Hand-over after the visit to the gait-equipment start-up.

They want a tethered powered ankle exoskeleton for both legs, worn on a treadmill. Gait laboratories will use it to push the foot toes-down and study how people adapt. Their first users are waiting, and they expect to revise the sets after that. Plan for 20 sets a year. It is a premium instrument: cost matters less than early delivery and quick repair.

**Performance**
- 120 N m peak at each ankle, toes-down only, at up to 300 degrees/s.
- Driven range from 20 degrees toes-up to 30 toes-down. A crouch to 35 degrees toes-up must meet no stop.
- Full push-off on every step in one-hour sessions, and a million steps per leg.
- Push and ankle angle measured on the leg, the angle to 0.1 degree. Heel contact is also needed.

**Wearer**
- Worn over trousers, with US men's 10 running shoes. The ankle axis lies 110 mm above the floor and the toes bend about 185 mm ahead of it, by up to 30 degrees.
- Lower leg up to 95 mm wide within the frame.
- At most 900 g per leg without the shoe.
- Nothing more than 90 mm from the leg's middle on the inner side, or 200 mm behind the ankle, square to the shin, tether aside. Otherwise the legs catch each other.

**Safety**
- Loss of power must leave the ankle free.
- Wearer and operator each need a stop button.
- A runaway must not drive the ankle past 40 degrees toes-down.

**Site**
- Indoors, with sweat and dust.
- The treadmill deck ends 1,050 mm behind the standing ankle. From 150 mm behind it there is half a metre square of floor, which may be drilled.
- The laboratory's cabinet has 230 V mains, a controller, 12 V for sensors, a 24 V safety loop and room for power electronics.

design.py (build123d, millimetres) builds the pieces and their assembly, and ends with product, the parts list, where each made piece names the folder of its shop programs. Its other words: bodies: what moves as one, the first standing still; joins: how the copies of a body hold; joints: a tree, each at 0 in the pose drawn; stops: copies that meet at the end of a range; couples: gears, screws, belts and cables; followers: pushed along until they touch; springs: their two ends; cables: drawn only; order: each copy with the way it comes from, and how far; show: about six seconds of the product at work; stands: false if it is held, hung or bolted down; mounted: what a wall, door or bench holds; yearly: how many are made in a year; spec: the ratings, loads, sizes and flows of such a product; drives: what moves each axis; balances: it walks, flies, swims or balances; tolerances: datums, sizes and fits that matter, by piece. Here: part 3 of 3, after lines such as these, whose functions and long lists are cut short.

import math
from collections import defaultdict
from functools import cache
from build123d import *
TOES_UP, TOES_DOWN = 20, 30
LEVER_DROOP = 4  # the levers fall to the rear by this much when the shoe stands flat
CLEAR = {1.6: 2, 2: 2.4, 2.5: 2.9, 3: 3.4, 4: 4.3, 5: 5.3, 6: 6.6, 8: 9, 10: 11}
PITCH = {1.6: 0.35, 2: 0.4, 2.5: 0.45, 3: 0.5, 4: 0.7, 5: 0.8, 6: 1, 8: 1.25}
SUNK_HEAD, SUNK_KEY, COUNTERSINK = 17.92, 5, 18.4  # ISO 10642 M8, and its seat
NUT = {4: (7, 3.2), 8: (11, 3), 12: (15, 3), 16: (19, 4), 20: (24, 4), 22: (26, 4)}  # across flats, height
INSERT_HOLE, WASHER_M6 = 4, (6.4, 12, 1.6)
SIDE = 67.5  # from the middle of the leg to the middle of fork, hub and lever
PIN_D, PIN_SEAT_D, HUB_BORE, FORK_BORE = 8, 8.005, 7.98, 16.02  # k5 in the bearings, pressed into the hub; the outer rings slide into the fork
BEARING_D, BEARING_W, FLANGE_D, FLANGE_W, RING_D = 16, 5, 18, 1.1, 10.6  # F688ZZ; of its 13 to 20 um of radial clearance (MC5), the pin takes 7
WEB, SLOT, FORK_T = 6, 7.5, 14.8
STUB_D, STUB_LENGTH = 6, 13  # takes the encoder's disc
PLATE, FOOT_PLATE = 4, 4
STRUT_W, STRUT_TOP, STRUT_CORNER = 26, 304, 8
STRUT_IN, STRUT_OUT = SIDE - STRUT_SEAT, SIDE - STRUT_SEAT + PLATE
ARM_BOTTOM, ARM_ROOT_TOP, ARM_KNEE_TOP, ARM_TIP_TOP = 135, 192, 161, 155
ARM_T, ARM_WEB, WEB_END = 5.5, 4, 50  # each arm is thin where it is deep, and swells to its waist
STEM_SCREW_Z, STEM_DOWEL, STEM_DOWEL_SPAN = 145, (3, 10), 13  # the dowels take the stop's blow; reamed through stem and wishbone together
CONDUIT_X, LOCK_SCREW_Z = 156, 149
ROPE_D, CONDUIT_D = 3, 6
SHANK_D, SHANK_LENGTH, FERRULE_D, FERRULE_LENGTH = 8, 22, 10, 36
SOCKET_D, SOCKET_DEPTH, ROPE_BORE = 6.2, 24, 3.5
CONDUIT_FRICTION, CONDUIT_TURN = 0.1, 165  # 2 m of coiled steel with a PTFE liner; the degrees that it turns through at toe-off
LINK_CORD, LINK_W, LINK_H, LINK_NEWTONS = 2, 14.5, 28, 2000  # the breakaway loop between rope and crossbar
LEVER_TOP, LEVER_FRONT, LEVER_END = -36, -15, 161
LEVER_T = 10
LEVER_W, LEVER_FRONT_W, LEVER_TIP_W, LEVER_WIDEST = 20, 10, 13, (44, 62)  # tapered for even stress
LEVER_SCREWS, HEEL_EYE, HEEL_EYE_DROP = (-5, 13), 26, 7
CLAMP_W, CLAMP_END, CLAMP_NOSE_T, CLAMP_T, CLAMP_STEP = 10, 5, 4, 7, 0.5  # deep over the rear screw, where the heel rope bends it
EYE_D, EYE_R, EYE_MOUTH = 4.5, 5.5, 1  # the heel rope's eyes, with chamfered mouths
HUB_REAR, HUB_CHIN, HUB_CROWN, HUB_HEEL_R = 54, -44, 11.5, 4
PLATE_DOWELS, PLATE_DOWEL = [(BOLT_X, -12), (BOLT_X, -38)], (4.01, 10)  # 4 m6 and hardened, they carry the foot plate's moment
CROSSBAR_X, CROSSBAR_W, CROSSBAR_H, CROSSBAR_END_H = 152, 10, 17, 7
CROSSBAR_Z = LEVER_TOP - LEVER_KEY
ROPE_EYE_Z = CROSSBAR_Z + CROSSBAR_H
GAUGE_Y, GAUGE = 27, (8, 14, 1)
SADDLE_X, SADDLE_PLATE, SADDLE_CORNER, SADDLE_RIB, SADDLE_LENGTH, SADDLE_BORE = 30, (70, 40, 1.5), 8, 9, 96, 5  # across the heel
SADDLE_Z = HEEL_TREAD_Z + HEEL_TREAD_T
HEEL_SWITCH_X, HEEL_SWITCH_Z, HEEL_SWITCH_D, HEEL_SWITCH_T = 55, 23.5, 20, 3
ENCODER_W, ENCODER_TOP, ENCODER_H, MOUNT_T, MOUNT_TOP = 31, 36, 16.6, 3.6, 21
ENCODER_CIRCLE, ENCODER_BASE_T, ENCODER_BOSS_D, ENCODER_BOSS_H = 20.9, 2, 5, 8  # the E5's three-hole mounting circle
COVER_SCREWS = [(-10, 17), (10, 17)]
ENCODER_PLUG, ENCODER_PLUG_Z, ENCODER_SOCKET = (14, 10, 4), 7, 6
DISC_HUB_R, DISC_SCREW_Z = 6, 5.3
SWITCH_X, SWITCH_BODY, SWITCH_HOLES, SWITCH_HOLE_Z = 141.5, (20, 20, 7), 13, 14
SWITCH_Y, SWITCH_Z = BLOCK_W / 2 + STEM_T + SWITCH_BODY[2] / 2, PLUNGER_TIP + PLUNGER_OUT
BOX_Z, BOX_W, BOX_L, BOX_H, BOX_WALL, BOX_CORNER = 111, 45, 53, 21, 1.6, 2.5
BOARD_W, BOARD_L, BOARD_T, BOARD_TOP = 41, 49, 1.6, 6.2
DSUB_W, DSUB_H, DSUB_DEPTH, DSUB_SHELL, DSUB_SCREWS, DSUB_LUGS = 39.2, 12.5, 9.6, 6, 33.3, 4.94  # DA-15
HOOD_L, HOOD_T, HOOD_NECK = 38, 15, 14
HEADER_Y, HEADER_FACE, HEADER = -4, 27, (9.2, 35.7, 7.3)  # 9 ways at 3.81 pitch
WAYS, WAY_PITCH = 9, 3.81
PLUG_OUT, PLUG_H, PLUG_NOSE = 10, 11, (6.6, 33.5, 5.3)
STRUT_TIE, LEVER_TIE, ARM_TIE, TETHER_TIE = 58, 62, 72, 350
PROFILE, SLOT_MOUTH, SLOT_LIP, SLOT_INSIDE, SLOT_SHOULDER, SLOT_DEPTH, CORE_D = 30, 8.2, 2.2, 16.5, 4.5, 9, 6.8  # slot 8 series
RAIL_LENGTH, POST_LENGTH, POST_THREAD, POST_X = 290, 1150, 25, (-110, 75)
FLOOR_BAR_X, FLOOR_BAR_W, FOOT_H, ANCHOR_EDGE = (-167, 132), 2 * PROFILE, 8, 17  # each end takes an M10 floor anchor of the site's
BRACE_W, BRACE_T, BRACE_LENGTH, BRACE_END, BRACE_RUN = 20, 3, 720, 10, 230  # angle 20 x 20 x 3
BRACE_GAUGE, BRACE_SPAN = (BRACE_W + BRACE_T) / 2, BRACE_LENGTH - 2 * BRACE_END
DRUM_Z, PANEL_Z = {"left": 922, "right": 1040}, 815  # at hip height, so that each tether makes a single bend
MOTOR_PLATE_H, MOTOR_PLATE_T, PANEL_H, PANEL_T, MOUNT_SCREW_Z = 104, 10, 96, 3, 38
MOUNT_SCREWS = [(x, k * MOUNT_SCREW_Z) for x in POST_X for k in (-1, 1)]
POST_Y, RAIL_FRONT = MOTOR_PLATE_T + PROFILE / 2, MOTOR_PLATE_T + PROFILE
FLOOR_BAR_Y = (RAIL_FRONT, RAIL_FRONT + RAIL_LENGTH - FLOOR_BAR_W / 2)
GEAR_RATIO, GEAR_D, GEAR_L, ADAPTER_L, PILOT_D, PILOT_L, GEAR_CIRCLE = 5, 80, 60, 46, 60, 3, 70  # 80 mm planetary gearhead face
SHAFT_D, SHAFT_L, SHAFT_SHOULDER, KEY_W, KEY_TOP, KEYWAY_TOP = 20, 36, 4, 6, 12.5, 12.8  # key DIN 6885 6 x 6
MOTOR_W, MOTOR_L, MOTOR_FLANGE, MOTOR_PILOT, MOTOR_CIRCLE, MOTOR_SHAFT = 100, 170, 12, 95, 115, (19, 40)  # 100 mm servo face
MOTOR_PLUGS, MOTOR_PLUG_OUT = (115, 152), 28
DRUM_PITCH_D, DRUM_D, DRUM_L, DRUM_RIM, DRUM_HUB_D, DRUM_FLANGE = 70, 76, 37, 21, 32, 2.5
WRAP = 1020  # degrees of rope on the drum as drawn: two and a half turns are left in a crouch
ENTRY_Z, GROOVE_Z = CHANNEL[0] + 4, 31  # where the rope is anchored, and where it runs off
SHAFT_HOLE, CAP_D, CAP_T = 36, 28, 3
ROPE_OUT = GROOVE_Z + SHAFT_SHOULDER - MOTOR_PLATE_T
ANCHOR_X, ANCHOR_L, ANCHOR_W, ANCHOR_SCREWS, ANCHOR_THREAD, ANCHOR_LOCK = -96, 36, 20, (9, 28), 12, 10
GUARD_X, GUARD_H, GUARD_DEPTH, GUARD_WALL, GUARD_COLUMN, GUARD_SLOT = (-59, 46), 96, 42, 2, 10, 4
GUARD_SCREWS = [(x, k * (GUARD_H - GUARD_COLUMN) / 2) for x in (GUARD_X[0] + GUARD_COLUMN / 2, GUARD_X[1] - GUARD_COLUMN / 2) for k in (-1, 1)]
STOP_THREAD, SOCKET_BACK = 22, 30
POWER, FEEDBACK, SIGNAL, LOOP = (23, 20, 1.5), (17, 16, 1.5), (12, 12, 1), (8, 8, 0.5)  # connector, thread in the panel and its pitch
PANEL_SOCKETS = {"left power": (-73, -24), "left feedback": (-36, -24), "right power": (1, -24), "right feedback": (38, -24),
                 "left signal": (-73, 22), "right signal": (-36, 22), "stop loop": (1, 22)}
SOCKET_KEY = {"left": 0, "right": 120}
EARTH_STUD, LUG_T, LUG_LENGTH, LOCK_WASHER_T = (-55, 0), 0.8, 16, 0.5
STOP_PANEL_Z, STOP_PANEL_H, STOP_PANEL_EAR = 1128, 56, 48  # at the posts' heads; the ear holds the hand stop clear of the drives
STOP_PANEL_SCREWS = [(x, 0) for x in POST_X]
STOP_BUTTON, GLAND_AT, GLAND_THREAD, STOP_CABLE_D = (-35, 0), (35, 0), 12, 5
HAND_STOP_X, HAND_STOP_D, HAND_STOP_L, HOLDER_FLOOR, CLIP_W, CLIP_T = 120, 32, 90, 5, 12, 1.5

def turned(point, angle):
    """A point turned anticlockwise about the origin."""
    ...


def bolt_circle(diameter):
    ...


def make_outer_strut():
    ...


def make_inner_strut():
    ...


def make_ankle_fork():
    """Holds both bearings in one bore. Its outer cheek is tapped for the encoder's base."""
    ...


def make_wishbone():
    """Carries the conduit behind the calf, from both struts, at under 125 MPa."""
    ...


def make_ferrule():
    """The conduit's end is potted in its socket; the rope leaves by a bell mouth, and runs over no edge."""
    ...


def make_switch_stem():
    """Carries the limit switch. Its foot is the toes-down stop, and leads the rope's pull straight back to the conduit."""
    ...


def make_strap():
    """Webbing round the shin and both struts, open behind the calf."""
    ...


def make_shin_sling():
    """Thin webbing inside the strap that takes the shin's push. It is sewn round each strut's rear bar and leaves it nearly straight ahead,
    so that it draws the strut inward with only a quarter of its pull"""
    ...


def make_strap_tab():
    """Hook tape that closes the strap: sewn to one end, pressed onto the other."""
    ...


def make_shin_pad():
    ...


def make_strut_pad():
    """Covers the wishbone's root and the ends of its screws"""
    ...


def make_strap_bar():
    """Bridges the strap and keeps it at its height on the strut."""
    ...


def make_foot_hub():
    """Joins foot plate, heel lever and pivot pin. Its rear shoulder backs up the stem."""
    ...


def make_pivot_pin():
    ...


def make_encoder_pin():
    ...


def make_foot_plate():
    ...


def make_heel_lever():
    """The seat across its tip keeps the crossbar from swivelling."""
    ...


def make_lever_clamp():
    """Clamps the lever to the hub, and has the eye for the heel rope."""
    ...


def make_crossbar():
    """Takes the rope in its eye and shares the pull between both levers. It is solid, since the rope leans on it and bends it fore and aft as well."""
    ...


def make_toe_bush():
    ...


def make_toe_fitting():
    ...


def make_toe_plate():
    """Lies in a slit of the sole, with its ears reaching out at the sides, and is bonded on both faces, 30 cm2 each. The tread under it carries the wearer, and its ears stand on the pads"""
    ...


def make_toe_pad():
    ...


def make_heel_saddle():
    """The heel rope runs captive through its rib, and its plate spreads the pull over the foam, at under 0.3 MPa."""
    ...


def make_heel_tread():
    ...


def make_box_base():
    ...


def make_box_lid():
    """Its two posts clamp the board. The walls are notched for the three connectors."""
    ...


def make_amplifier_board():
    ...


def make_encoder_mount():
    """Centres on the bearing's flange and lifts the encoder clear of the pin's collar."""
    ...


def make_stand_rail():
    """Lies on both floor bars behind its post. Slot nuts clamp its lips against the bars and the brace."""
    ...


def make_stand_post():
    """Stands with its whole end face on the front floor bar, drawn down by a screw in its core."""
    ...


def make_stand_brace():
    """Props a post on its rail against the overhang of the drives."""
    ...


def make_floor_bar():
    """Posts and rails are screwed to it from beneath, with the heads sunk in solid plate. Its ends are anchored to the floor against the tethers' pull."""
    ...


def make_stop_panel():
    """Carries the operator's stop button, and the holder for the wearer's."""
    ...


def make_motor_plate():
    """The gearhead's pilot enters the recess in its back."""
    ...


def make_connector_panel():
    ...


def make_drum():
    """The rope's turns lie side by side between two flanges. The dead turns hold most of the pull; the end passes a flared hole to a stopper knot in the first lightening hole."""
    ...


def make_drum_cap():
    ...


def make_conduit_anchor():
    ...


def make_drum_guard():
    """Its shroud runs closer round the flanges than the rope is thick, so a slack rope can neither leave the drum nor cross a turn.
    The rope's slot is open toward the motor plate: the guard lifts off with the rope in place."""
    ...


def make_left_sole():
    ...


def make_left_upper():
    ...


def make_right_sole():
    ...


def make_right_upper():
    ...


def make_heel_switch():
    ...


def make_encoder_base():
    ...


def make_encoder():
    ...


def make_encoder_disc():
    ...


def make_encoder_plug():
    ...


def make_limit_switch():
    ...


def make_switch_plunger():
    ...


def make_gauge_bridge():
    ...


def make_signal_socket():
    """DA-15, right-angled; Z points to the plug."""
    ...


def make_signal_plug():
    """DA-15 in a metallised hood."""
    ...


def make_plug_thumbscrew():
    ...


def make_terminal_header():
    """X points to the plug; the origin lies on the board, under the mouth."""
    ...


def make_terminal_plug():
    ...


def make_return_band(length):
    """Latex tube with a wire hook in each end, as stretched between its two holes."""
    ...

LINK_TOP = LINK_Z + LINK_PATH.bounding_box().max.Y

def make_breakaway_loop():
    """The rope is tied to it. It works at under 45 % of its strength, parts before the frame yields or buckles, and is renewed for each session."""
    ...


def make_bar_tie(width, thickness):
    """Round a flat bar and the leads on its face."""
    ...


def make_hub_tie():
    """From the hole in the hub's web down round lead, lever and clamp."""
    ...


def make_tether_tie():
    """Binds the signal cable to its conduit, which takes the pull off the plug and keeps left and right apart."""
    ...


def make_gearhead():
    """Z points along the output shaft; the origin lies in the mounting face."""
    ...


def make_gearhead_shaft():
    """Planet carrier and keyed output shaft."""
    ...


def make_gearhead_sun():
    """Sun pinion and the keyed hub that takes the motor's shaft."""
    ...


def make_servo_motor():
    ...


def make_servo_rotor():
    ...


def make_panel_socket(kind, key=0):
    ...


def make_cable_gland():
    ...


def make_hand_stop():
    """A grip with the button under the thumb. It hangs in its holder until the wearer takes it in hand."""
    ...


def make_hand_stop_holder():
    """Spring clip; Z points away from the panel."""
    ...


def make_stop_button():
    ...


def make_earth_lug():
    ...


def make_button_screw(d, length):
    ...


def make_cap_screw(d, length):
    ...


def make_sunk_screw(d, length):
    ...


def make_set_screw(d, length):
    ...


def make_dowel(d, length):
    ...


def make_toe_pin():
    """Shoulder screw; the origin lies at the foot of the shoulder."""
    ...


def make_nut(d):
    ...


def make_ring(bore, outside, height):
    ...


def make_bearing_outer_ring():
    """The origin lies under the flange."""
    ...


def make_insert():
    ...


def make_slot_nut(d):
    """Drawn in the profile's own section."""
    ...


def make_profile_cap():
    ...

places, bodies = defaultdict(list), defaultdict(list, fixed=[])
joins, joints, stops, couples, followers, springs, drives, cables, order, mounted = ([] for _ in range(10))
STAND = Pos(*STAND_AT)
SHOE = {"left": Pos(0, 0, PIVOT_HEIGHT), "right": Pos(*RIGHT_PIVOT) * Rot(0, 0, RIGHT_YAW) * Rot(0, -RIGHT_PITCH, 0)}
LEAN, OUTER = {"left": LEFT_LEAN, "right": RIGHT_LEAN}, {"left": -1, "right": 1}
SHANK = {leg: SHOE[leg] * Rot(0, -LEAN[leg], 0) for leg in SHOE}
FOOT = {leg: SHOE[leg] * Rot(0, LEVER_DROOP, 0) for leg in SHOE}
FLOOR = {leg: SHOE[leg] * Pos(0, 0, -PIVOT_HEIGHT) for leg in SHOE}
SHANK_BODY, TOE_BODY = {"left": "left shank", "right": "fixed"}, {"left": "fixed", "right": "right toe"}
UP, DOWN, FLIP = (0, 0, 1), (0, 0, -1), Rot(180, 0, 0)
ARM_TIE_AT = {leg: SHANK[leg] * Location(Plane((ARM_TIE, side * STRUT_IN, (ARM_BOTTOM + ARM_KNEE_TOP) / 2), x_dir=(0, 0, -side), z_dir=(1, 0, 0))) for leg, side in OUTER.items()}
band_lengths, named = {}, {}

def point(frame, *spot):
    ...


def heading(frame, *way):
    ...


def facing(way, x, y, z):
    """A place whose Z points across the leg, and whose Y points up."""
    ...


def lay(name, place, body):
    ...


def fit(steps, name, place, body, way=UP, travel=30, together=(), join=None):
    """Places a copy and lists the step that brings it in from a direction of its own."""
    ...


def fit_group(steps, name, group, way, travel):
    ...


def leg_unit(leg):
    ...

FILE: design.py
def drive_unit(steps, leg):
    """Gearhead, servo, drum, conduit anchor and guard on one motor plate."""
    face = MOTOR_FACE[leg]
    back, on_drum, on_rotor = face * Pos(0, 0, -MOTOR_PLATE_T), leg + " drum", leg + " rotor"
    bolt_to_posts(steps, "Motor plate", back, MOTOR_PLATE_T, "Cap screw M6x20")
    shaft, sun = lay("Gearhead shaft", back, on_drum), lay("Gearhead sun", back, on_rotor)
    fit(steps, "Gearhead", back, "fixed", DOWN, 60, together=[shaft, sun])
    for spot in bolt_circle(GEAR_CIRCLE):
        fit(steps, "Cap screw M6x20", face * Pos(*spot), "fixed")
    flange = back * Pos(0, 0, -GEAR_L - ADAPTER_L)
    rotor = lay("Servo rotor", flange, on_rotor)
    motor = fit(steps, "Servo motor", flange, "fixed", DOWN, 60, together=[rotor])
    for spot in bolt_circle(MOTOR_CIRCLE):
        fit(steps, "Cap screw M8x25", flange * Pos(*spot, -MOTOR_FLANGE) * FLIP, "fixed", travel=190)
    hub = back * Pos(0, 0, SHAFT_SHOULDER)
    fit(steps, "Drum", hub, on_drum, travel=50)
    fit(steps, "Drum cap", hub * Pos(0, 0, DRUM_L), on_drum)
    fit(steps, "Button screw M6x16", hub * Pos(0, 0, DRUM_L + CAP_T), on_drum)
    anchor = face * Pos(ANCHOR_X, DRUM_PITCH_D / 2)
    fit(steps, "Conduit anchor", anchor, "fixed")
    for x in ANCHOR_SCREWS:
        fit(steps, "Cap screw M6x20", anchor * Pos(x, 0, -MOTOR_PLATE_T) * FLIP, "fixed")
    fit(steps, "Ferrule", anchor * Pos(0, 0, ROPE_OUT) * Rot(0, -90, 0), "fixed")
    fit(steps, "Cap screw M4x8", anchor * Pos(ANCHOR_LOCK, 0, ROPE_OUT + SHANK_D / 2 - 0.02 + 8), "fixed")
    fit(steps, "Drum guard", face, "fixed", travel=50)
    for spot in GUARD_SCREWS:
        fit(steps, "Cap screw M4x50", face * Pos(*spot, GUARD_DEPTH), "fixed", travel=60)

    axis = {"type": "hinge", "on": "fixed", "at": point(face, 0, 0, 0), "axis": heading(face, *DOWN)}
    joints.extend([axis | {"name": on_drum, "moves": on_drum}, axis | {"name": on_rotor, "moves": on_rotor}])
    couples.append({"follows": on_drum, "drive": leg + " ankle", "ratio": ROPE_ARM / (DRUM_PITCH_D / 2), "cable": True})
    couples.append({"follows": on_rotor, "drive": on_drum, "ratio": GEAR_RATIO, "between": [sun, shaft], "unit": True})
    drives.append({"joint": leg + " ankle", "by": [motor, rotor], "rated": RATED_TORQUE, "peak": PEAK_TORQUE, "speed": ANKLE_SPEED})


def bolt_to_posts(steps, name, back, thickness, screw, spots=MOUNT_SCREWS):
    for x, z in sorted(spots, key=lambda spot: spot[1]):
        fit(steps, "Slot nut M6", back * Pos(x, z, -PROFILE / 2) * Rot(90, 0, 0), "fixed", DOWN, POST_LENGTH)
    fit(steps, name, back, "fixed")
    for spot in spots:
        fit(steps, "Washer M6", back * Pos(*spot, thickness), "fixed")
        fit(steps, screw, back * Pos(*spot, thickness + WASHER_M6[2]), "fixed")


def through_panel(steps, name, nut, place):
    fit(steps, name, place, "fixed", travel=50)
    fit(steps, nut, place * Pos(0, 0, -PANEL_T) * FLIP, "fixed", travel=50)


def stand_side(steps, x, side):
    """Post, rail and brace on the floor bars. Gives the open ends of both profiles."""
    under, beneath = STAND * Pos(x, 0, FOOT_H), STAND * Pos(x, 0, (COUNTERSINK - SUNK_HEAD) / 2)
    post = fit(steps, "Stand post", under * Pos(0, POST_Y), "fixed")
    fit(steps, "Countersunk screw M8x30", beneath * Pos(0, POST_Y) * FLIP, "fixed", travel=40)
    rail = fit(steps, "Stand rail", under * facing(1, 0, RAIL_FRONT, PROFILE / 2), "fixed")
    for y in (FLOOR_BAR_Y[0] + PROFILE / 2, FLOOR_BAR_Y[1] - PROFILE / 2, FLOOR_BAR_Y[1] + PROFILE / 2):
        fit(steps, "Slot nut M8", under * Pos(0, y, PROFILE / 2) * Rot(-90, 0, 0), "fixed", UP, RAIL_LENGTH)
        fit(steps, "Countersunk screw M8x16", beneath * Pos(0, y) * FLIP, "fixed")

    out = Vector(side, 0, 0)
    foot, head = Vector(0, POST_Y + BRACE_RUN, PROFILE / 2), Vector(0, POST_Y, PROFILE / 2 + math.sqrt(BRACE_SPAN ** 2 - BRACE_RUN ** 2))
    along = lambda spot, way: under * Location(Plane(spot, x_dir=out.cross(way), z_dir=way))
    for spot, way, length in ((foot, Vector(0, 1, 0), RAIL_LENGTH), (head, Vector(UP), POST_LENGTH)):
        fit(steps, "Slot nut M6", along(spot, way), "fixed", UP, length)
    start, end = (foot, head)[::side]
    fit(steps, "Stand brace", along(start, end - start) * Pos(-BRACE_GAUGE, PROFILE / 2, -BRACE_END), "fixed", (0, 1, 0))
    for spot in (foot, head):
        seat = under * Location(Plane(spot + out * (PROFILE / 2 + BRACE_T), z_dir=out))
        fit(steps, "Washer M6", seat, "fixed")
        fit(steps, "Button screw M6x12", seat * Pos(0, 0, WASHER_M6[2]), "fixed")
    return [(post, under * Pos(0, POST_Y, POST_LENGTH)), (rail, under * facing(1, 0, RAIL_FRONT + RAIL_LENGTH, PROFILE / 2))]


def stand():
    steps, ends = [], []
    for y in FLOOR_BAR_Y:
        mounted.append(fit(steps, "Floor bar", STAND * Pos(0, y), "fixed"))
    for x, side in zip(POST_X, (-1, 1)):
        ends += stand_side(steps, x, side)
    bolt_to_posts(steps, "Connector panel", PANEL_FACE * Pos(0, 0, -PANEL_T), PANEL_T, "Button screw M6x12")
    fit(steps, "Button screw M4x8", PANEL_FACE * Pos(*EARTH_STUD), "fixed")
    for name, z in (("Earth lug", 0), ("Toothed washer M4", LUG_T), ("Nut M4", LUG_T + LOCK_WASHER_T)):
        fit(steps, name, STUD_BACK * Pos(0, 0, z), "fixed")
    for name, spot in PANEL_SOCKETS.items():
        through_panel(steps, name.capitalize() + " socket", name.split()[1].capitalize() + " nut", PANEL_FACE * Pos(*spot))
    for leg in sorted(DRUM_Z, key=DRUM_Z.get):
        drive_unit(steps, leg)

    bolt_to_posts(steps, "Stop panel", STOP_FACE * Pos(0, 0, -PANEL_T), PANEL_T, "Button screw M6x12", STOP_PANEL_SCREWS)
    through_panel(steps, "Stop button", "Stop button nut", STOP_FACE * Pos(*STOP_BUTTON))
    through_panel(steps, "Cable gland", "Gland nut", STOP_FACE * Pos(*GLAND_AT))
    holder = fit(steps, "Hand stop holder", STOP_FACE * Pos(HAND_STOP_X, 0), "fixed")
    fit(steps, "Button screw M4x6", STOP_FACE * Pos(HAND_STOP_X, 0, CLIP_T), "fixed", travel=50)
    fit(steps, "Hand stop", HAND_STOP_AT, "fixed", travel=HAND_STOP_L, join=(holder, "clamp"))
    for length, end in ends:
        fit(steps, "Profile cap", end, "fixed", join=(length, "press"))
    return steps


MOTOR_FACE = {leg: STAND * facing(-1, 0, 0, z) for leg, z in DRUM_Z.items()}
PANEL_FACE, STOP_FACE = (STAND * facing(-1, 0, MOTOR_PLATE_T - PANEL_T, z) for z in (PANEL_Z, STOP_PANEL_Z))
STUD_BACK = PANEL_FACE * Pos(*EARTH_STUD, -PANEL_T) * FLIP
HAND_STOP_AT = STOP_FACE * Pos(HAND_STOP_X, 0, HOLDER_FLOOR + HAND_STOP_D / 2) * Rot(-90, 0, 0)

# Each tether rises behind the wearer in one free arc, and runs over the deck straight into its anchor. Both are 2 m long
TETHER = {"left": [(110, 20, 960), (380, 45, 1140), (1120, 80, 975)], "right": [(5, 200, 855), (230, 160, 1120), (1100, 90, 1080)]}

def tether_places(leg):
    """A place at each station of the free arc, with Z along the conduit and X across the lane."""
    spots = [Vector(spot) for spot in (point(SHANK[leg], CONDUIT_X, 0, TETHER_TIE), *TETHER[leg], point(MOTOR_FACE[leg], ANCHOR_X - FERRULE_LENGTH, DRUM_PITCH_D / 2, ROPE_OUT))]
    ways = [((b - a).normalized() + (c - b).normalized()).normalized() for a, b, c in zip(spots, spots[1:], spots[2:])]
    return [Location(Plane(spot, x_dir=Vector(0, 1, 0) - way * way.Y, z_dir=way)) for spot, way in zip(spots[1:], ways)]


# Drive: the peak torque takes 784 N of rope on the longest arm, 153 mm, and 876 N on the shortest, 137 mm. The driver's current limit, 9 of the servo's 15 N m,
# gives 925 N at the leg while the rope is wound in, and still 875 N with a liner that has worn to a friction of 0.12. The torque loop holds the peak by the gauge bridge.
# While the wearer pulls rope out, friction adds to the servo, up to 1790 N at that limit. The breakaway loop parts above this, if the drive runs away or a tether is caught.
SERVO_RATED, GEAR_EFFICIENCY, CONDUIT_EFFICIENCY = 5.1, 0.96, math.exp(-CONDUIT_FRICTION * math.radians(CONDUIT_TURN))
ROPE_ENDS = [math.dist((CONDUIT_X, ARM_TIP_TOP - SHANK_LENGTH), turned((CROSSBAR_X, ROPE_EYE_Z + EYE_D / 2), angle - LEVER_DROOP)) for angle in (-TOES_UP, TOES_DOWN)]
ROPE_ARM = (ROPE_ENDS[0] - ROPE_ENDS[1]) / math.radians(TOES_UP + TOES_DOWN)
RATED_TORQUE = round(SERVO_RATED * GEAR_RATIO * GEAR_EFFICIENCY * CONDUIT_EFFICIENCY * ROPE_ARM / (DRUM_PITCH_D / 2))
PEAK_TORQUE, ANKLE_SPEED = 120, 300

for leg in SHOE:
    fit_group(order, leg + " leg", leg_unit(leg), list(UP), 500)
fit_group(order, "stand", stand(), list(UP), 500)
for leg in SHOE:
    for place in tether_places(leg):
        order.append({"put": [lay("Tether tie", place * Pos(OUTER[leg] * CONDUIT_D / 2, 0), "fixed")], "in_place": "tied"})


# ---------------------------------------------------------------- ropes and wiring

def run(body, frame, *stations):
    """Stations of a cable on one body: a spot (x, y, z), or a spot and the way the cable points there."""
    return [[body, point(frame, *s[:3]), heading(frame, *s[3]) if len(s) > 3 else None] for s in stations]


def cable(d, finish, through):
    spots = [Vector(spot) for _, spot, _ in through]
    ways = [(b - a).normalized() for a, b in zip(spots, spots[1:])]
    ways = [(a + b).normalized() for a, b in zip(ways[:1] + ways, ways + ways[-1:])]
    cables.append({"d": d, "finish": finish, "through": [[body, spot, way or [round(v, 5) for v in ways[k]]] for k, (body, spot, way) in enumerate(through)]})


ROPE, RED, WHITE = "#e6dcc8 fabric", "#c8323c plastic", "white plastic"
AHEAD, BEHIND = (-1, 0, 0), (1, 0, 0)


def wire_leg(leg):
    shank, foot, floor, face, o = SHANK[leg], FOOT[leg], FLOOR[leg], MOTOR_FACE[leg], OUTER[leg]
    on_shank, on_foot, radius = SHANK_BODY[leg], leg + " foot", DRUM_PITCH_D / 2
    seat, inward = FERRULE_LENGTH - SOCKET_DEPTH, (0, -o, 0)

    arc = lambda beside: [station for place in tether_places(leg) for station in run("fixed", place, (beside, 0, 0, UP))]
    conduit = (run(on_shank, shank, *((CONDUIT_X, 0, z, UP) for z in (ARM_TIP_TOP + seat, ARM_TIP_TOP + FERRULE_LENGTH, TETHER_TIE))) + arc(0)
               + run("fixed", face, *((ANCHOR_X - x, radius, ROPE_OUT, BEHIND) for x in (FERRULE_LENGTH, seat))))
    cable(CONDUIT_D, "#2a2826 rubber", conduit)
    wrap = [(*turned((0, radius), -angle), ROPE_OUT + (ENTRY_Z - GROOVE_Z) * angle / WRAP, (*turned((1, 0), -angle), 0)) for angle in range(0, WRAP + 1, 60)]
    cable(ROPE_D, ROPE, run(on_foot, foot, (CROSSBAR_X, 0, LINK_TOP + LINK_CORD)) + run(on_shank, shank, (CONDUIT_X, 0, ARM_TIP_TOP - SHANK_LENGTH, UP)) + conduit
          + run("fixed", face, *wrap[:-2]) + run(leg + " drum", face, *wrap[-2:]))
    knot = ((0, 0, 14), (0, -4, 4), (0, 0, -(LINK_CORD + ROPE_D) / 2, (0, 1, 0)), (3, 5, 4), (6, 2, 22), (-5, 0, 42))  # through the breakaway loop, and the knot's tail
    cable(ROPE_D, ROPE, run(on_foot, foot, *((CROSSBAR_X + x, y, LINK_TOP + z, *way) for x, y, z, *way in knot)))

    eye_z, mouth, bore_z = LEVER_TOP - LEVER_T - HEEL_EYE_DROP - 0.6, SADDLE_LENGTH / 2, SADDLE_Z + SADDLE_RIB / 2 + 0.8
    under = run(on_foot, floor, (SADDLE_X, -mouth - 5, 16), *((SADDLE_X, y, bore_z, (0, 1, 0)) for y in (-mouth, mouth)), (SADDLE_X, mouth + 5, 16))
    cable(ROPE_D, ROPE, run(on_foot, foot, *((HEEL_EYE, y - SIDE, eye_z, (0, 1, 0)) for y in (-CLAMP_W, CLAMP_W / 2))) + under
          + run(on_foot, foot, *((HEEL_EYE, SIDE - y, eye_z, (0, 1, 0)) for y in (CLAMP_W / 2, -CLAMP_W))))  # a stopper knot at each end sets its length

    plug_y, plug_top = o * (STRUT_OUT + BOARD_TOP + DSUB_H / 2), BOX_Z + BOX_L / 2 + DSUB_SHELL + HOOD_L
    x, z = PANEL_SOCKETS[leg + " signal"]
    cable(CONDUIT_D, "#b4b4b4 plastic",
          run(on_shank, shank, (0, plug_y, plug_top - 8, UP), (0, plug_y, plug_top + 4, UP), (12, plug_y, 220), (38, plug_y, 237), (80, o * 74, 250), (115, o * 58, 267),
              (145, o * 30, 300), (CONDUIT_X, o * CONDUIT_D, TETHER_TIE, UP))
          + arc(o * CONDUIT_D)
          + run("fixed", PANEL_FACE, (POST_X[0] - 90, z + 90 + o * 50, -40), (x - 50, z + 6 + o * 6, -115 - o * 10, BEHIND), (x, z, -SOCKET_BACK - 35, UP), (x, z, -SOCKET_BACK - PANEL_T, UP)))

    mouth_x, mouth_y, tie_y = HEADER_FACE + PLUG_OUT, o * (STRUT_OUT + BOARD_TOP + HEADER[2] / 2), o * (STRUT_OUT + 1.5)
    terminal = lambda end, way: (end * (mouth_x - 2), mouth_y, BOX_Z + HEADER_Y + way * WAY_PITCH, (end, 0, 0))
    cover_y, lever_z = o * (SIDE + FORK_T / 2 + MOUNT_T + ENCODER_H + 2), LEVER_TOP + 1.5
    cable(2.4, RED, run(on_shank, shank, terminal(1, 3), (47, mouth_y, 106), (38, mouth_y, 84), (12, o * 74, 73), (2, tie_y, STRUT_TIE, DOWN), (15, o * 78, 44), (21, o * 88, 26), (15, cover_y, 6))
          + run(on_foot, foot, (-10, cover_y, -8), (-21, o * 88, -22), (-8, o * 75.5, lever_z, BEHIND), (HUB_REAR - 3, o * 74.5, lever_z, BEHIND),
                (LEVER_TIE + 2, o * (SIDE + 1.5), lever_z, BEHIND), (CROSSBAR_X - 26, o * SIDE, lever_z + 0.5, BEHIND), (CROSSBAR_X - 10, o * 54, lever_z + 0.5, inward),
                (CROSSBAR_X - 7, o * 43, CROSSBAR_Z - 2.5), (CROSSBAR_X, o * (GAUGE_Y + 4), CROSSBAR_Z - 2.2, inward)))
    for k, end in ((0, -8), (1, 8)):
        cable(1.8, WHITE, run(on_shank, shank, terminal(1, -2 - k), (43 + 2 * k, mouth_y + o * 3, 109), (50, o * 76, 132))
              + run(on_shank, ARM_TIE_AT[leg], (o * (1 - 2 * k), 1.5, 0, UP))
              + run(on_shank, shank, (92, o * 66, 141 + 3 * k), (114 + 3 * k, o * 53, 125 + 2 * k), (SWITCH_X + end - 2, o * 19, SWITCH_Z + SWITCH_BODY[1] + 14),
                    (SWITCH_X + end, o * SWITCH_Y, SWITCH_Z + SWITCH_BODY[1] + 4, DOWN)))
    cable(2, RED, run(on_shank, shank, terminal(-1, 0), (-46, mouth_y, 92), (-30, mouth_y, 78), (-10, o * 74, 72), (-0.5, tie_y, STRUT_TIE, DOWN),
                      (0, o * (SIDE + FORK_T / 2 + MOUNT_T + ENCODER_PLUG_Z), ENCODER_TOP - ENCODER_SOCKET + ENCODER_PLUG[1], DOWN)))
    for k, finish in ((0, WHITE), (1, "black plastic")):
        slit_z = HEEL_SWITCH_Z + 0.8 + 1.2 * k
        cable(1.2, finish, run(on_shank, shank, terminal(-1, -4 + k), (-41 - k, mouth_y, 86), (-28, mouth_y, 80 - k), (-11, o * 73, 71 - k), (-2.4, tie_y + o * (k - 0.6), STRUT_TIE, DOWN),
                               (-16 - k, o * 71, 45), (-21 - k, o * 56, 20))
              + run(on_foot, floor, (-8 - k, o * 48, 84), (36, o * 49, 62 - k), (HEEL_SWITCH_X, o * 50, 38), (HEEL_SWITCH_X, o * 40, slit_z, inward), (HEEL_SWITCH_X, o * HEEL_SWITCH_D / 2, slit_z, inward)))

    for name, d, finish, back, sag in ((" power", 10, "#e07820 plastic", MOTOR_PLUGS[0], 20), (" feedback", 8, "#3c8c50 plastic", MOTOR_PLUGS[1], 40)):
        x, z = PANEL_SOCKETS[leg + name]
        depth, out = -MOTOR_PLATE_T - GEAR_L - ADAPTER_L - back, MOTOR_W / 2 + MOTOR_PLUG_OUT
        drop = DRUM_Z[leg] - PANEL_Z - z + sag + 20 * (1 + o)
        cable(d, finish, run("fixed", face, (out, 0, depth, BEHIND), (out + 95 + 15 * o, -drop / 2, depth, (0, -1, 0)), (out, -drop, depth, AHEAD))
              + run("fixed", PANEL_FACE, (x, z, -SOCKET_BACK - 30, UP), (x, z, -SOCKET_BACK - PANEL_T, UP)))
    x, z = PANEL_SOCKETS[leg + " power"]
    cable(2.4, "green yellow plastic", run("fixed", STUD_BACK, (LUG_LENGTH, o * 0.8, 2.2, BEHIND), (LUG_LENGTH + 10, o * 1.5, 20))
          + run("fixed", PANEL_FACE, ((x + EARTH_STUD[0] + LUG_LENGTH) / 2, z + 18, -SOCKET_BACK - 14), (x, z + 5.5, -SOCKET_BACK, UP)))


# Supply and signals. The signal, bridge, encoder, feedback, stop and motor cables are multicore, and each is drawn as one line
# The two servo drivers and the controller stand in a cabinet of their own, and plug into the panel.
#   230 V, 9 A (27 A peak) from each driver, behind its 16 A breaker and a type B residual-current breaker: M23 "power" socket, orange cable, servo motor. There is no brake: unpowered, the rope goes slack.
#     Earth runs in that cable to the motor's case, and by a green and yellow wire to the stud on the bare panel.
#   5 V, 0.2 A from each driver: M17 "feedback" socket, green cable, the servo's encoder.
#   12 V, 0.1 A from the controller's isolated supply, limited to 0.2 A: M12 "signal" socket, grey cable, DA-15, amplifier board, whose regulator gives 5 V to
#     the gauge bridge (14 mA, thick red lead, back through the amplifier to an analogue input),
#     the ankle encoder (50 mA, thin red lead, to a counter input),
#     the heel switch (thin white and black leads, to a digital input),
#     the limit switch (two white leads). Its closed contact feeds the driver's enable input, which has its own pull-down; an open contact, a broken
#       or shorted core, or a dead supply takes the 5 V away, and the driver brakes the servo and switches it off.
#   24 V, 0.1 A stop loop, two channels: M8 "stop loop" socket, black cable up the post, the operator's stop button, and in series with it,
#     on its own lead of 3.4 m, the wearer's hand stop. Either opens both drivers' safe-torque-off inputs.
for leg in SHOE:
    wire_leg(leg)
x, z = PANEL_SOCKETS["stop loop"]
cable(STOP_CABLE_D, "black rubber", run("fixed", PANEL_FACE, (x, z, -SOCKET_BACK - PANEL_T, DOWN), (x - 35, z + 12, -SOCKET_BACK - 45), (POST_X[0] + 30, z + 90, -30, (0, 1, 0)))
      + run("fixed", STOP_FACE, (POST_X[0] + 30, -110, -30, (0, 1, 0)), (STOP_BUTTON[0] - 35, STOP_BUTTON[1] - 20, -SOCKET_BACK - 55, (1, 1, 0)),
            (STOP_BUTTON[0] - 3, STOP_BUTTON[1] + 2, -SOCKET_BACK - 10, UP)))
hanks = [station for out in (70, 85) for station in ((HAND_STOP_X + 55, -250, out, (0, -1, 0)), (HAND_STOP_X + 55, -720, out, (0, -1, 0)), (HAND_STOP_X, -790, out, AHEAD),
                                                     (HAND_STOP_X - 45, -720, out, (0, 1, 0)), (HAND_STOP_X - 20, -200, out - 20))]
cable(STOP_CABLE_D, "#d8b820 plastic", run("fixed", STOP_FACE, (STOP_BUTTON[0] + 3, STOP_BUTTON[1] - 2, -SOCKET_BACK - 10, DOWN), (0, 0, -SOCKET_BACK - 38, BEHIND),
                                           (*GLAND_AT, -20, UP), (*GLAND_AT, 20, UP), (HAND_STOP_X - 20, -30, 75), *hanks[:5], (HAND_STOP_X, 12, 55, BEHIND), *hanks[5:])
      + run("fixed", HAND_STOP_AT, (0, 0, -HAND_STOP_L / 2 - 18, UP)))


def copies(name, piece):
    return [place * piece for place in places[name]]


if __name__ == "__main__":
    assembly = Compound(children=[
        *copies("Outer strut", make_outer_strut()),  # Outer strut
        *copies("Inner strut", make_inner_strut()),  # Inner strut
        *copies("Foot plate", make_foot_plate()),  # Foot plate
        *copies("Heel lever", make_heel_lever()),  # Heel lever
        *copies("Toe plate", make_toe_plate()),  # Toe plate
        *copies("Ankle fork", make_ankle_fork()),  # Ankle fork
        *copies("Foot hub", make_foot_hub()),  # Foot hub
        *copies("Toe fitting", make_toe_fitting()),  # Toe fitting
        *copies("Wishbone", make_wishbone()),  # Wishbone
        *copies("Heel saddle", make_heel_saddle()),  # Heel saddle
        *copies("Switch stem", make_switch_stem()),  # Switch stem
        *copies("Lever clamp", make_lever_clamp()),  # Lever clamp
        *copies("Crossbar", make_crossbar()),  # Crossbar
        *copies("Strap bar", make_strap_bar()),  # Strap bar
        *copies("Pivot pin", make_pivot_pin()),  # Pivot pin
        *copies("Encoder pin", make_encoder_pin()),  # Encoder pin
        *copies("Ferrule", make_ferrule()),  # Ferrule
        *copies("Toe bush", make_toe_bush()),  # Toe bush
        *copies("Toe pad", make_toe_pad()),  # Toe pad
        *copies("Heel tread", make_heel_tread()),  # Heel tread
        *copies("Strap", make_strap()),  # Strap
        *copies("Shin sling", make_shin_sling()),  # Shin sling
        *copies("Strap tab", make_strap_tab()),  # Strap tab
        *copies("Shin pad", make_shin_pad()),  # Shin pad
        *copies("Strut pad", make_strut_pad()),  # Strut pad
        *copies("Box base", make_box_base()),  # Box base
        *copies("Box lid", make_box_lid()),  # Box lid
        *copies("Encoder mount", make_encoder_mount()),  # Encoder mount
        *copies("Amplifier board", make_amplifier_board()),  # Amplifier board
        *copies("Stand rail", make_stand_rail()),  # Stand rail
        *copies("Stand post", make_stand_post()),  # Stand post
        *copies("Stand brace", make_stand_brace()),  # Stand brace
        *copies("Floor bar", make_floor_bar()),  # Floor bar
        *copies("Stop panel", make_stop_panel()),  # Stop panel
        *copies("Motor plate", make_motor_plate()),  # Motor plate
        *copies("Drum", make_drum()),  # Drum
        *copies("Conduit anchor", make_conduit_anchor()),  # Conduit anchor
        *copies("Connector panel", make_connector_panel()),  # Connector panel
        *copies("Drum cap", make_drum_cap()),  # Drum cap
        *copies("Drum guard", make_drum_guard()),  # Drum guard
        *copies("Left sole", make_left_sole()),  # Left sole
        *copies("Left upper", make_left_upper()),  # Left upper
        *copies("Left return band", make_return_band(band_lengths["left"])),  # Left return band
        *copies("Right sole", make_right_sole()),  # Right sole
        *copies("Right upper", make_right_upper()),  # Right upper
        *copies("Right return band", make_return_band(band_lengths["right"])),  # Right return band
        *copies("Heel switch", make_heel_switch()),  # Heel switch
        *copies("Encoder base", make_encoder_base()),  # Encoder base
        *copies("Encoder", make_encoder()),  # Encoder
        *copies("Encoder disc", make_encoder_disc()),  # Encoder disc
        *copies("Encoder plug", make_encoder_plug()),  # Encoder plug
        *copies("Limit switch", make_limit_switch()),  # Limit switch
        *copies("Switch plunger", make_switch_plunger()),  # Switch plunger
        *copies("Gauge bridge", make_gauge_bridge()),  # Gauge bridge
        *copies("Signal socket", make_signal_socket()),  # Signal socket
        *copies("Signal plug", make_signal_plug()),  # Signal plug
        *copies("Plug thumbscrew", make_plug_thumbscrew()),  # Plug thumbscrew
        *copies("Terminal header", make_terminal_header()),  # Terminal header
        *copies("Terminal plug", make_terminal_plug()),  # Terminal plug
        *copies("Breakaway loop", make_breakaway_loop()),  # Breakaway loop
        *copies("Strut tie", make_bar_tie(STRUT_W, PLATE)),  # Strut tie
        *copies("Arm tie", make_bar_tie(ARM_KNEE_TOP - ARM_BOTTOM, ARM_T)),  # Arm tie
        *copies("Lever tie", make_bar_tie(LEVER_W, LEVER_T)),  # Lever tie
        *copies("Hub tie", make_hub_tie()),  # Hub tie
        *copies("Tether tie", make_tether_tie()),  # Tether tie
        *copies("Gearhead", make_gearhead()),  # Gearhead
        *copies("Gearhead shaft", make_gearhead_shaft()),  # Gearhead shaft
        *copies("Gearhead sun", make_gearhead_sun()),  # Gearhead sun
        *copies("Servo motor", make_servo_motor()),  # Servo motor
        *copies("Servo rotor", make_servo_rotor()),  # Servo rotor
        *copies("Left power socket", make_panel_socket(POWER, SOCKET_KEY["left"])),  # Left power socket
        *copies("Right power socket", make_panel_socket(POWER, SOCKET_KEY["right"])),  # Right power socket
        *copies("Left feedback socket", make_panel_socket(FEEDBACK, SOCKET_KEY["left"])),  # Left feedback socket
        *copies("Right feedback socket", make_panel_socket(FEEDBACK, SOCKET_KEY["right"])),  # Right feedback socket
        *copies("Left signal socket", make_panel_socket(SIGNAL, SOCKET_KEY["left"])),  # Left signal socket
        *copies("Right signal socket", make_panel_socket(SIGNAL, SOCKET_KEY["right"])),  # Right signal socket
        *copies("Stop loop socket", make_panel_socket(LOOP)),  # Stop loop socket
        *copies("Power nut", make_nut(POWER[1])),  # Power nut
        *copies("Feedback nut", make_nut(FEEDBACK[1])),  # Feedback nut
        *copies("Signal nut", make_nut(SIGNAL[1])),  # Signal nut
        *copies("Loop nut", make_nut(LOOP[1])),  # Loop nut
        *copies("Stop button", make_stop_button()),  # Stop button
        *copies("Stop button nut", make_nut(STOP_THREAD)),  # Stop button nut
        *copies("Hand stop", make_hand_stop()),  # Hand stop
        *copies("Hand stop holder", make_hand_stop_holder()),  # Hand stop holder
        *copies("Cable gland", make_cable_gland()),  # Cable gland
        *copies("Gland nut", make_nut(GLAND_THREAD)),  # Gland nut
        *copies("Earth lug", make_earth_lug()),  # Earth lug
        *copies("Bearing outer ring", make_bearing_outer_ring()),  # Bearing outer ring
        *copies("Bearing inner ring", make_ring(PIN_D, RING_D, BEARING_W)),  # Bearing inner ring
        *copies("Dowel 3x10", make_dowel(*STEM_DOWEL)),  # Dowel 3x10
        *copies("Dowel 4x10", make_dowel(*PLATE_DOWEL)),  # Dowel 4x10
        *copies("Toe pin", make_toe_pin()),  # Toe pin
        *copies("Profile cap", make_profile_cap()),  # Profile cap
        *copies("Slot nut M6", make_slot_nut(6)),  # Slot nut M6
        *copies("Slot nut M8", make_slot_nut(8)),  # Slot nut M8
        *copies("Button screw M3x8", make_button_screw(3, 8)),  # Button screw M3x8
        *copies("Button screw M3x16", make_button_screw(3, 16)),  # Button screw M3x16
        *copies("Button screw M4x6", make_button_screw(4, 6)),  # Button screw M4x6
        *copies("Button screw M4x8", make_button_screw(4, 8)),  # Button screw M4x8
        *copies("Button screw M4x10", make_button_screw(4, 10)),  # Button screw M4x10
        *copies("Button screw M4x20", make_button_screw(4, 20)),  # Button screw M4x20
        *copies("Button screw M4x25", make_button_screw(4, 25)),  # Button screw M4x25
        *copies("Button screw M5x8", make_button_screw(5, 8)),  # Button screw M5x8
        *copies("Button screw M5x10", make_button_screw(5, 10)),  # Button screw M5x10
        *copies("Button screw M6x12", make_button_screw(6, 12)),  # Button screw M6x12
        *copies("Button screw M6x16", make_button_screw(6, 16)),  # Button screw M6x16
        *copies("Countersunk screw M8x16", make_sunk_screw(8, 16)),  # Countersunk screw M8x16
        *copies("Countersunk screw M8x30", make_sunk_screw(8, 30)),  # Countersunk screw M8x30
        *copies("Cap screw M1.6x8", make_cap_screw(1.6, 8)),  # Cap screw M1.6x8
        *copies("Cap screw M2x10", make_cap_screw(2, 10)),  # Cap screw M2x10
        *copies("Cap screw M2.5x12", make_cap_screw(2.5, 12)),  # Cap screw M2.5x12
        *copies("Cap screw M4x8", make_cap_screw(4, 8)),  # Cap screw M4x8
        *copies("Cap screw M4x50", make_cap_screw(4, 50)),  # Cap screw M4x50
        *copies("Cap screw M6x20", make_cap_screw(6, 20)),  # Cap screw M6x20
        *copies("Cap screw M8x25", make_cap_screw(8, 25)),  # Cap screw M8x25
        *copies("Set screw M3x3", make_set_screw(3, 3)),  # Set screw M3x3
        *copies("Toothed washer M4", make_ring(CLEAR[4], 8, LOCK_WASHER_T)),  # Toothed washer M4
        *copies("Nut M4", make_nut(4)),  # Nut M4
        *copies("Washer M5", make_ring(5.3, 10, 1)),  # Washer M5
        *copies("Washer M6", make_ring(*WASHER_M6)),  # Washer M6
        *copies("Insert M3", make_insert()),  # Insert M3
    ])

HARD_ALLOY, ALLOY, STAINLESS = "aluminium 7075-T6", "aluminium 6061-T6", "stainless steel 303"
CARBON_GREY, LEAF_GREY, BLACK, BRIGHT, TERMINAL_GREEN = "#45484e anodised aluminium", "#5e6670 anodised aluminium", "#2a2c31 anodised aluminium", "aluminium", "#8fd4ac plastic"
SERVO = "AC servo motor 1.6 kW 230 V, 5.1 N m, 15 N m peak, 3000 rpm, with optical encoder and thermal protector"
GEARHEAD = "planetary gearbox 80 mm, 5:1, 110 N m"
ENCODER = "optical kit encoder E5, 2048 lines, 5 V, 6 mm bore"
LIMIT_SWITCH = "long-stroke plunger switch, opens after 1 of its 11 mm, 30 V 0.1 A"
BEARING = "flanged ball bearing F688ZZ 8 x 16 x 5, clearance MC5"


def made(name, material, finish):
    return {"folder": name.lower().replace(" ", "_"), "material": material, "finish": finish}


def bought(name, finish, grams, material="plastic", **more):
    return {"bought": name, "finish": finish, "grams": grams, "material": material, **more}


def female_thread(d, mouth, depth, pitch=None):
    return {"male": False, "d": d, "pitch": pitch or PITCH[d], "from": list(mouth), "to": [mouth[0], mouth[1], mouth[2] - depth]}


def male_thread(d, start, end, pitch=None):
    return {"male": True, "d": d, "pitch": pitch or PITCH[d], "from": [0, 0, start], "to": [0, 0, end]}


def panel_socket(name, kind, grams):
    return bought(f"panel {name}, with cable gland", "chrome", grams, "brass", threads=[male_thread(kind[1], 0, -12, kind[2])])


def lock_nut(d, pitch, grams):
    return bought(f"lock nut M{d} x {pitch}", "chrome", grams, "brass", threads=[female_thread(d, (0, 0, NUT[d][1]), NUT[d][1], pitch)])


def slot_nut(d, grams):
    thread = {"male": False, "d": d, "pitch": PITCH[d], "from": [0, PROFILE / 2 - 0.6, 0], "to": [0, PROFILE / 2 - SLOT_DEPTH + 0.2, 0]}
    return bought(f"slot nut M{d} for slot 8", "zinc steel", grams, "steel", threads=[thread])


product = {
    "name": "Tethered ankle exoskeleton for both legs",
    "yearly": 20,
    "pieces": {
        "Outer strut": made("Outer strut", HARD_ALLOY, CARBON_GREY),
        "Inner strut": made("Inner strut", HARD_ALLOY, CARBON_GREY),
        "Foot plate": made("Foot plate", HARD_ALLOY, CARBON_GREY),
        "Heel lever": made("Heel lever", HARD_ALLOY, LEAF_GREY),
        "Toe plate": made("Toe plate", HARD_ALLOY, BLACK),
        "Ankle fork": made("Ankle fork", HARD_ALLOY, BLACK),
        "Foot hub": made("Foot hub", HARD_ALLOY, BLACK),
        "Toe fitting": made("Toe fitting", HARD_ALLOY, BLACK),
        "Wishbone": made("Wishbone", HARD_ALLOY, BLACK),
        "Heel saddle": made("Heel saddle", HARD_ALLOY, BRIGHT),
        "Switch stem": made("Switch stem", HARD_ALLOY, BLACK),
        "Lever clamp": made("Lever clamp", HARD_ALLOY, BLACK),
        "Crossbar": made("Crossbar", HARD_ALLOY, BRIGHT),
        "Strap bar": made("Strap bar", ALLOY, BRIGHT),
        "Pivot pin": made("Pivot pin", STAINLESS, "stainless steel"),
        "Encoder pin": made("Encoder pin", STAINLESS, "stainless steel"),
        "Ferrule": made("Ferrule", HARD_ALLOY, BRIGHT),
        "Toe bush": made("Toe bush", "phosphor bronze", "bronze"),
        "Toe pad": made("Toe pad", "rubber", "black rubber"),
        "Heel tread": made("Heel tread", "rubber", "black rubber"),
        "Strap": made("Strap", "fabric", "#26282e fabric"),
        "Shin sling": made("Shin sling", "fabric", "#26282e fabric"),
        "Strap tab": made("Strap tab", "fabric", "#1a1b1f fabric"),
        "Shin pad": made("Shin pad", "foam", "black foam"),
        "Strut pad": made("Strut pad", "foam", "black foam"),
        "Box base": made("Box base", "ABS", "#2b2e36 plastic"),
        "Box lid": made("Box lid", "ABS", "#2b2e36 plastic"),
        "Encoder mount": made("Encoder mount", "ABS", "#2b2e36 plastic"),
        "Amplifier board": made("Amplifier board", "FR4", "green plastic"),
        "Stand rail": made("Stand rail", "aluminium 6063-T6", BRIGHT),
        "Stand post": made("Stand post", "aluminium 6063-T6", BRIGHT),
        "Stand brace": made("Stand brace", "aluminium 6063-T6", BRIGHT),
        "Floor bar": made("Floor bar", ALLOY, BRIGHT),
        "Stop panel": made("Stop panel", ALLOY, BRIGHT),
        "Motor plate": made("Motor plate", ALLOY, BRIGHT),
        "Drum": made("Drum", ALLOY, BRIGHT),
        "Conduit anchor": made("Conduit anchor", ALLOY, BRIGHT),
        "Connector panel": made("Connector panel", ALLOY, BRIGHT),
        "Drum cap": made("Drum cap", "stainless steel 304", "stainless steel"),
        "Drum guard": made("Drum guard", "PETG", "clear"),
        # Each shoe is bought whole, and its sole is slit, grooved and pocketed by hand
        "Left sole": bought("left running shoe US 10, slit and grooved", "#f0f0f6 plastic", 170, "foam"),
        "Left upper": bought("left running shoe US 10, slit and grooved", "#202126 fabric", 100, "fabric"),
        "Left return band": bought("latex tube 7 x 4, 110 long, with wire hooks", "#8fc4a4 rubber", 4, "rubber"),
        "Right sole": bought("right running shoe US 10, slit and grooved", "#f0f0f6 plastic", 170, "foam"),
        "Right upper": bought("right running shoe US 10, slit and grooved", "#202126 fabric", 100, "fabric"),
        "Right return band": bought("latex tube 7 x 4, 110 long, with wire hooks", "#8fc4a4 rubber", 4, "rubber"),
        "Heel switch": bought("membrane foot switch 20 mm, 24 V 50 mA", "black plastic", 2),
        "Encoder base": bought("base plate of the kit encoder E5, three holes on 20.9", "#4a4f58 plastic", 4,
                               threads=[female_thread(2.5, (*spot, ENCODER_BOSS_H), ENCODER_BOSS_H) for spot in COVER_SCREWS]),
        "Encoder": bought(ENCODER, "#4a4f58 plastic", 10),
        "Encoder disc": bought(ENCODER, "aluminium", 3, "aluminium",
                               threads=[{"male": False, "d": 3, "pitch": PITCH[3], "from": [0, -DISC_HUB_R, DISC_SCREW_Z], "to": [0, -STUB_D / 2, DISC_SCREW_Z]}]),
        "Encoder plug": bought("keyed plug, 5 ways, 2.54 pitch", "black plastic", 1),
        "Limit switch": bought(LIMIT_SWITCH, "#9a98ac plastic", 4),
        "Switch plunger": bought(LIMIT_SWITCH, "white plastic", 0.2),
        "Gauge bridge": bought("strain gauge full bridge 350 ohm 5 V, coated", "#c8843c plastic", 0.3),
        "Signal socket": bought("DA-15 socket, right-angled, with jack posts", "zinc steel", 9, threads=[female_thread(3, (k * DSUB_SCREWS / 2, 0, DSUB_SHELL), DSUB_SHELL) for k in (-1, 1)]),
        "Signal plug": bought("DA-15 plug with hood", "#d4d6de plastic", 14),
        "Plug thumbscrew": bought("D-sub thumbscrew M3 x 26", "chrome", 2, "steel", threads=[male_thread(3, -20, -26)]),
        "Terminal header": bought("pluggable terminal header, 9 ways, 3.81 pitch, 8 A", TERMINAL_GREEN, 2.3),
        "Terminal plug": bought("pluggable terminal block, 9 ways, 3.81 pitch, 8 A", TERMINAL_GREEN, 6.5),
        "Breakaway loop": bought(f"weak link, loop of braided cord {LINK_CORD}, parts at {LINK_NEWTONS} N", "#e6dcc8 fabric", 0.3, "fabric"),
        "Strut tie": bought("cable tie 2.5 x 100", "black plastic", 0.3, "PA6"),
        "Arm tie": bought("cable tie 2.5 x 100", "black plastic", 0.3, "PA6"),
        "Lever tie": bought("cable tie 2.5 x 100", "black plastic", 0.3, "PA6"),
        "Hub tie": bought("cable tie 2.5 x 100", "black plastic", 0.3, "PA6"),
        "Tether tie": bought("cable tie 2.5 x 100", "black plastic", 0.3, "PA6"),
        "Gearhead": bought(GEARHEAD, "#34363a paint", 1750, "steel", threads=[female_thread(6, (*spot, 0), 14) for spot in bolt_circle(GEAR_CIRCLE)]
                           + [female_thread(8, (*spot, 18 - GEAR_L - ADAPTER_L), 18) for spot in bolt_circle(MOTOR_CIRCLE)]),

        "Gearhead shaft": bought(GEARHEAD, "steel", 700, "steel", threads=[female_thread(6, (0, 0, SHAFT_SHOULDER + SHAFT_L), 16)]),
        "Gearhead sun": bought(GEARHEAD, "steel", 250, "steel"),
        "Servo motor": bought(SERVO, "black paint", 3400, "aluminium"),
        "Servo rotor": bought(SERVO, "steel", 1400, "steel"),
        "Left power socket": panel_socket("power connector M23, 6 poles, key 1, 630 V 30 A", POWER, 60),
        "Right power socket": panel_socket("power connector M23, 6 poles, key 2, 630 V 30 A", POWER, 60),
        "Left feedback socket": panel_socket("signal connector M17, 12 poles, key 1, 60 V 3 A", FEEDBACK, 30),
        "Right feedback socket": panel_socket("signal connector M17, 12 poles, key 2, 60 V 3 A", FEEDBACK, 30),
        "Left signal socket": panel_socket("sensor connector M12, 8 poles, A-coded, 30 V 2 A", SIGNAL, 15),
        "Right signal socket": panel_socket("sensor connector M12, 8 poles, X-coded, 50 V 0.5 A", SIGNAL, 15),
        "Stop loop socket": panel_socket("sensor connector M8, 4 poles, 30 V 3 A", LOOP, 8),
        "Power nut": lock_nut(*POWER[1:], 5),
        "Feedback nut": lock_nut(*FEEDBACK[1:], 4),
        "Signal nut": lock_nut(*SIGNAL[1:], 2),
        "Loop nut": lock_nut(*LOOP[1:], 1),
        "Stop button": bought("emergency stop button 22 mm, two opening contacts, 24 V 3 A", "red plastic", 45, threads=[male_thread(STOP_THREAD, 0, -12, 1.5)]),
        "Stop button nut": bought("lock nut M22 x 1.5", "black plastic", 2, threads=[female_thread(STOP_THREAD, (0, 0, 4), 4, 1.5)]),
        "Hand stop": bought("hand-held emergency stop button, two opening contacts, 24 V 3 A", "red plastic", 80),
        "Hand stop holder": bought("spring tool clip 32 mm", "black plastic", 6, "steel"),
        "Cable gland": bought("cable gland M12 x 1.5 for 3 to 6.5 mm", "black plastic", 4, "PA6", threads=[male_thread(GLAND_THREAD, 0, -8, 1.5)]),
        "Gland nut": lock_nut(GLAND_THREAD, 1.5, 2),
        "Earth lug": bought("crimp ring terminal M4, 4 mm2", "tin", 1, "copper"),
        "Bearing outer ring": bought(BEARING, "steel", 2.9, "steel"),
        "Bearing inner ring": bought(BEARING, "steel", 1.4, "steel"),
        "Dowel 3x10": {"bought": "ISO2338 3x10", "finish": "blackened steel"},
        "Dowel 4x10": bought("hardened dowel pin ISO 8734, 4 m6 x 10", "blackened steel", 1, "steel"),
        "Toe pin": bought("shoulder screw 6 x 6, M5", "stainless steel", 4, "steel", threads=[male_thread(5, 0, -8)]),
        "Profile cap": bought("end cap 30 x 30 for slot 8", "black plastic", 3, "PA6"),
        "Slot nut M6": slot_nut(6, 7),
        "Slot nut M8": slot_nut(8, 6),
        "Button screw M3x8": {"bought": "ISO7380 M3x8", "finish": "stainless steel"},
        "Button screw M3x16": {"bought": "ISO7380 M3x16", "finish": "stainless steel"},
        "Button screw M4x6": {"bought": "ISO7380 M4x6", "finish": "zinc steel"},
        "Button screw M4x8": {"bought": "ISO7380 M4x8", "finish": "zinc steel"},
        "Button screw M4x10": {"bought": "ISO7380 M4x10", "finish": "zinc steel"},
        "Button screw M4x20": {"bought": "ISO7380 M4x20", "finish": "zinc steel"},
        "Button screw M4x25": {"bought": "ISO7380 M4x25", "finish": "zinc steel"},
        "Button screw M5x8": {"bought": "ISO7380 M5x8", "finish": "zinc steel"},
        "Button screw M5x10": {"bought": "ISO7380 M5x10", "finish": "zinc steel"},
        "Button screw M6x12": {"bought": "ISO7380 M6x12"},
        "Button screw M6x16": {"bought": "ISO7380 M6x16 with thread lock patch"},
        "Countersunk screw M8x16": {"bought": "ISO10642 M8x16"},
        "Countersunk screw M8x30": {"bought": "ISO10642 M8x30"},
        "Cap screw M1.6x8": {"bought": "ISO4762 M1.6x8", "finish": "stainless steel"},
        "Cap screw M2x10": {"bought": "ISO4762 M2x10", "finish": "stainless steel"},
        "Cap screw M2.5x12": {"bought": "ISO4762 M2.5x12", "finish": "stainless steel"},
        "Cap screw M4x8": {"bought": "ISO4762 M4x8", "finish": "stainless steel"},
        "Cap screw M4x50": {"bought": "ISO4762 M4x50"},
        "Cap screw M6x20": {"bought": "ISO4762 M6x20"},
        "Cap screw M8x25": {"bought": "ISO4762 M8x25"},
        "Set screw M3x3": {"bought": "ISO4026 M3x3"},
        "Toothed washer M4": bought("toothed lock washer DIN 6797 M4", "zinc steel", 0.1, "steel"),
        "Nut M4": {"bought": "ISO4032 M4"},
        "Washer M5": {"bought": "ISO7089 M5"},
        "Washer M6": {"bought": "ISO7089 M6"},
        "Insert M3": {"bought": "INSERT M3x6"},
    },
    "bodies": dict(bodies),
    "joins": joins,
    "joints": joints,
    "stops": stops,
    "couples": couples,
    "followers": followers,
    "springs": springs,
    "drives": drives,
    "cables": cables,
    "order": order,
    # Each pair is screwed together, drilled and reamed for its two dowels, and stays a pair
    "tolerances": {"together": [["Wishbone", "Switch stem"], ["Foot hub", "Foot plate"]]},
    "stands": False,
    "mounted": mounted,
    "balances": True,
    "show": [
        {"move": {"left ankle": -6, "right ankle": -10}, "seconds": 0.8},
        {"move": {"left toe": 32, "left ankle": 38, "right ankle": 4}, "seconds": 1},
        {"move": {"left toe": 0, "left ankle": 14, "right ankle": -10}, "seconds": 0.9},
        {"move": {"left ankle": 4, "right ankle": 34, "right toe": 12}, "seconds": 0.9},
        {"move": {"left ankle": -6, "right ankle": -10, "right toe": 0}, "seconds": 0.9},
        {"move": {"left toe": 32, "left ankle": 38, "right ankle": 4}, "seconds": 1},
        {"move": {"left toe": 0, "left ankle": 0, "right ankle": 0}, "seconds": 0.9},
    ],
    "spec": {
        "grams": 22000,
        "loads": [{"joint": leg + " ankle", "newton_metres": PEAK_TORQUE} for leg in SHOE],
    },
}
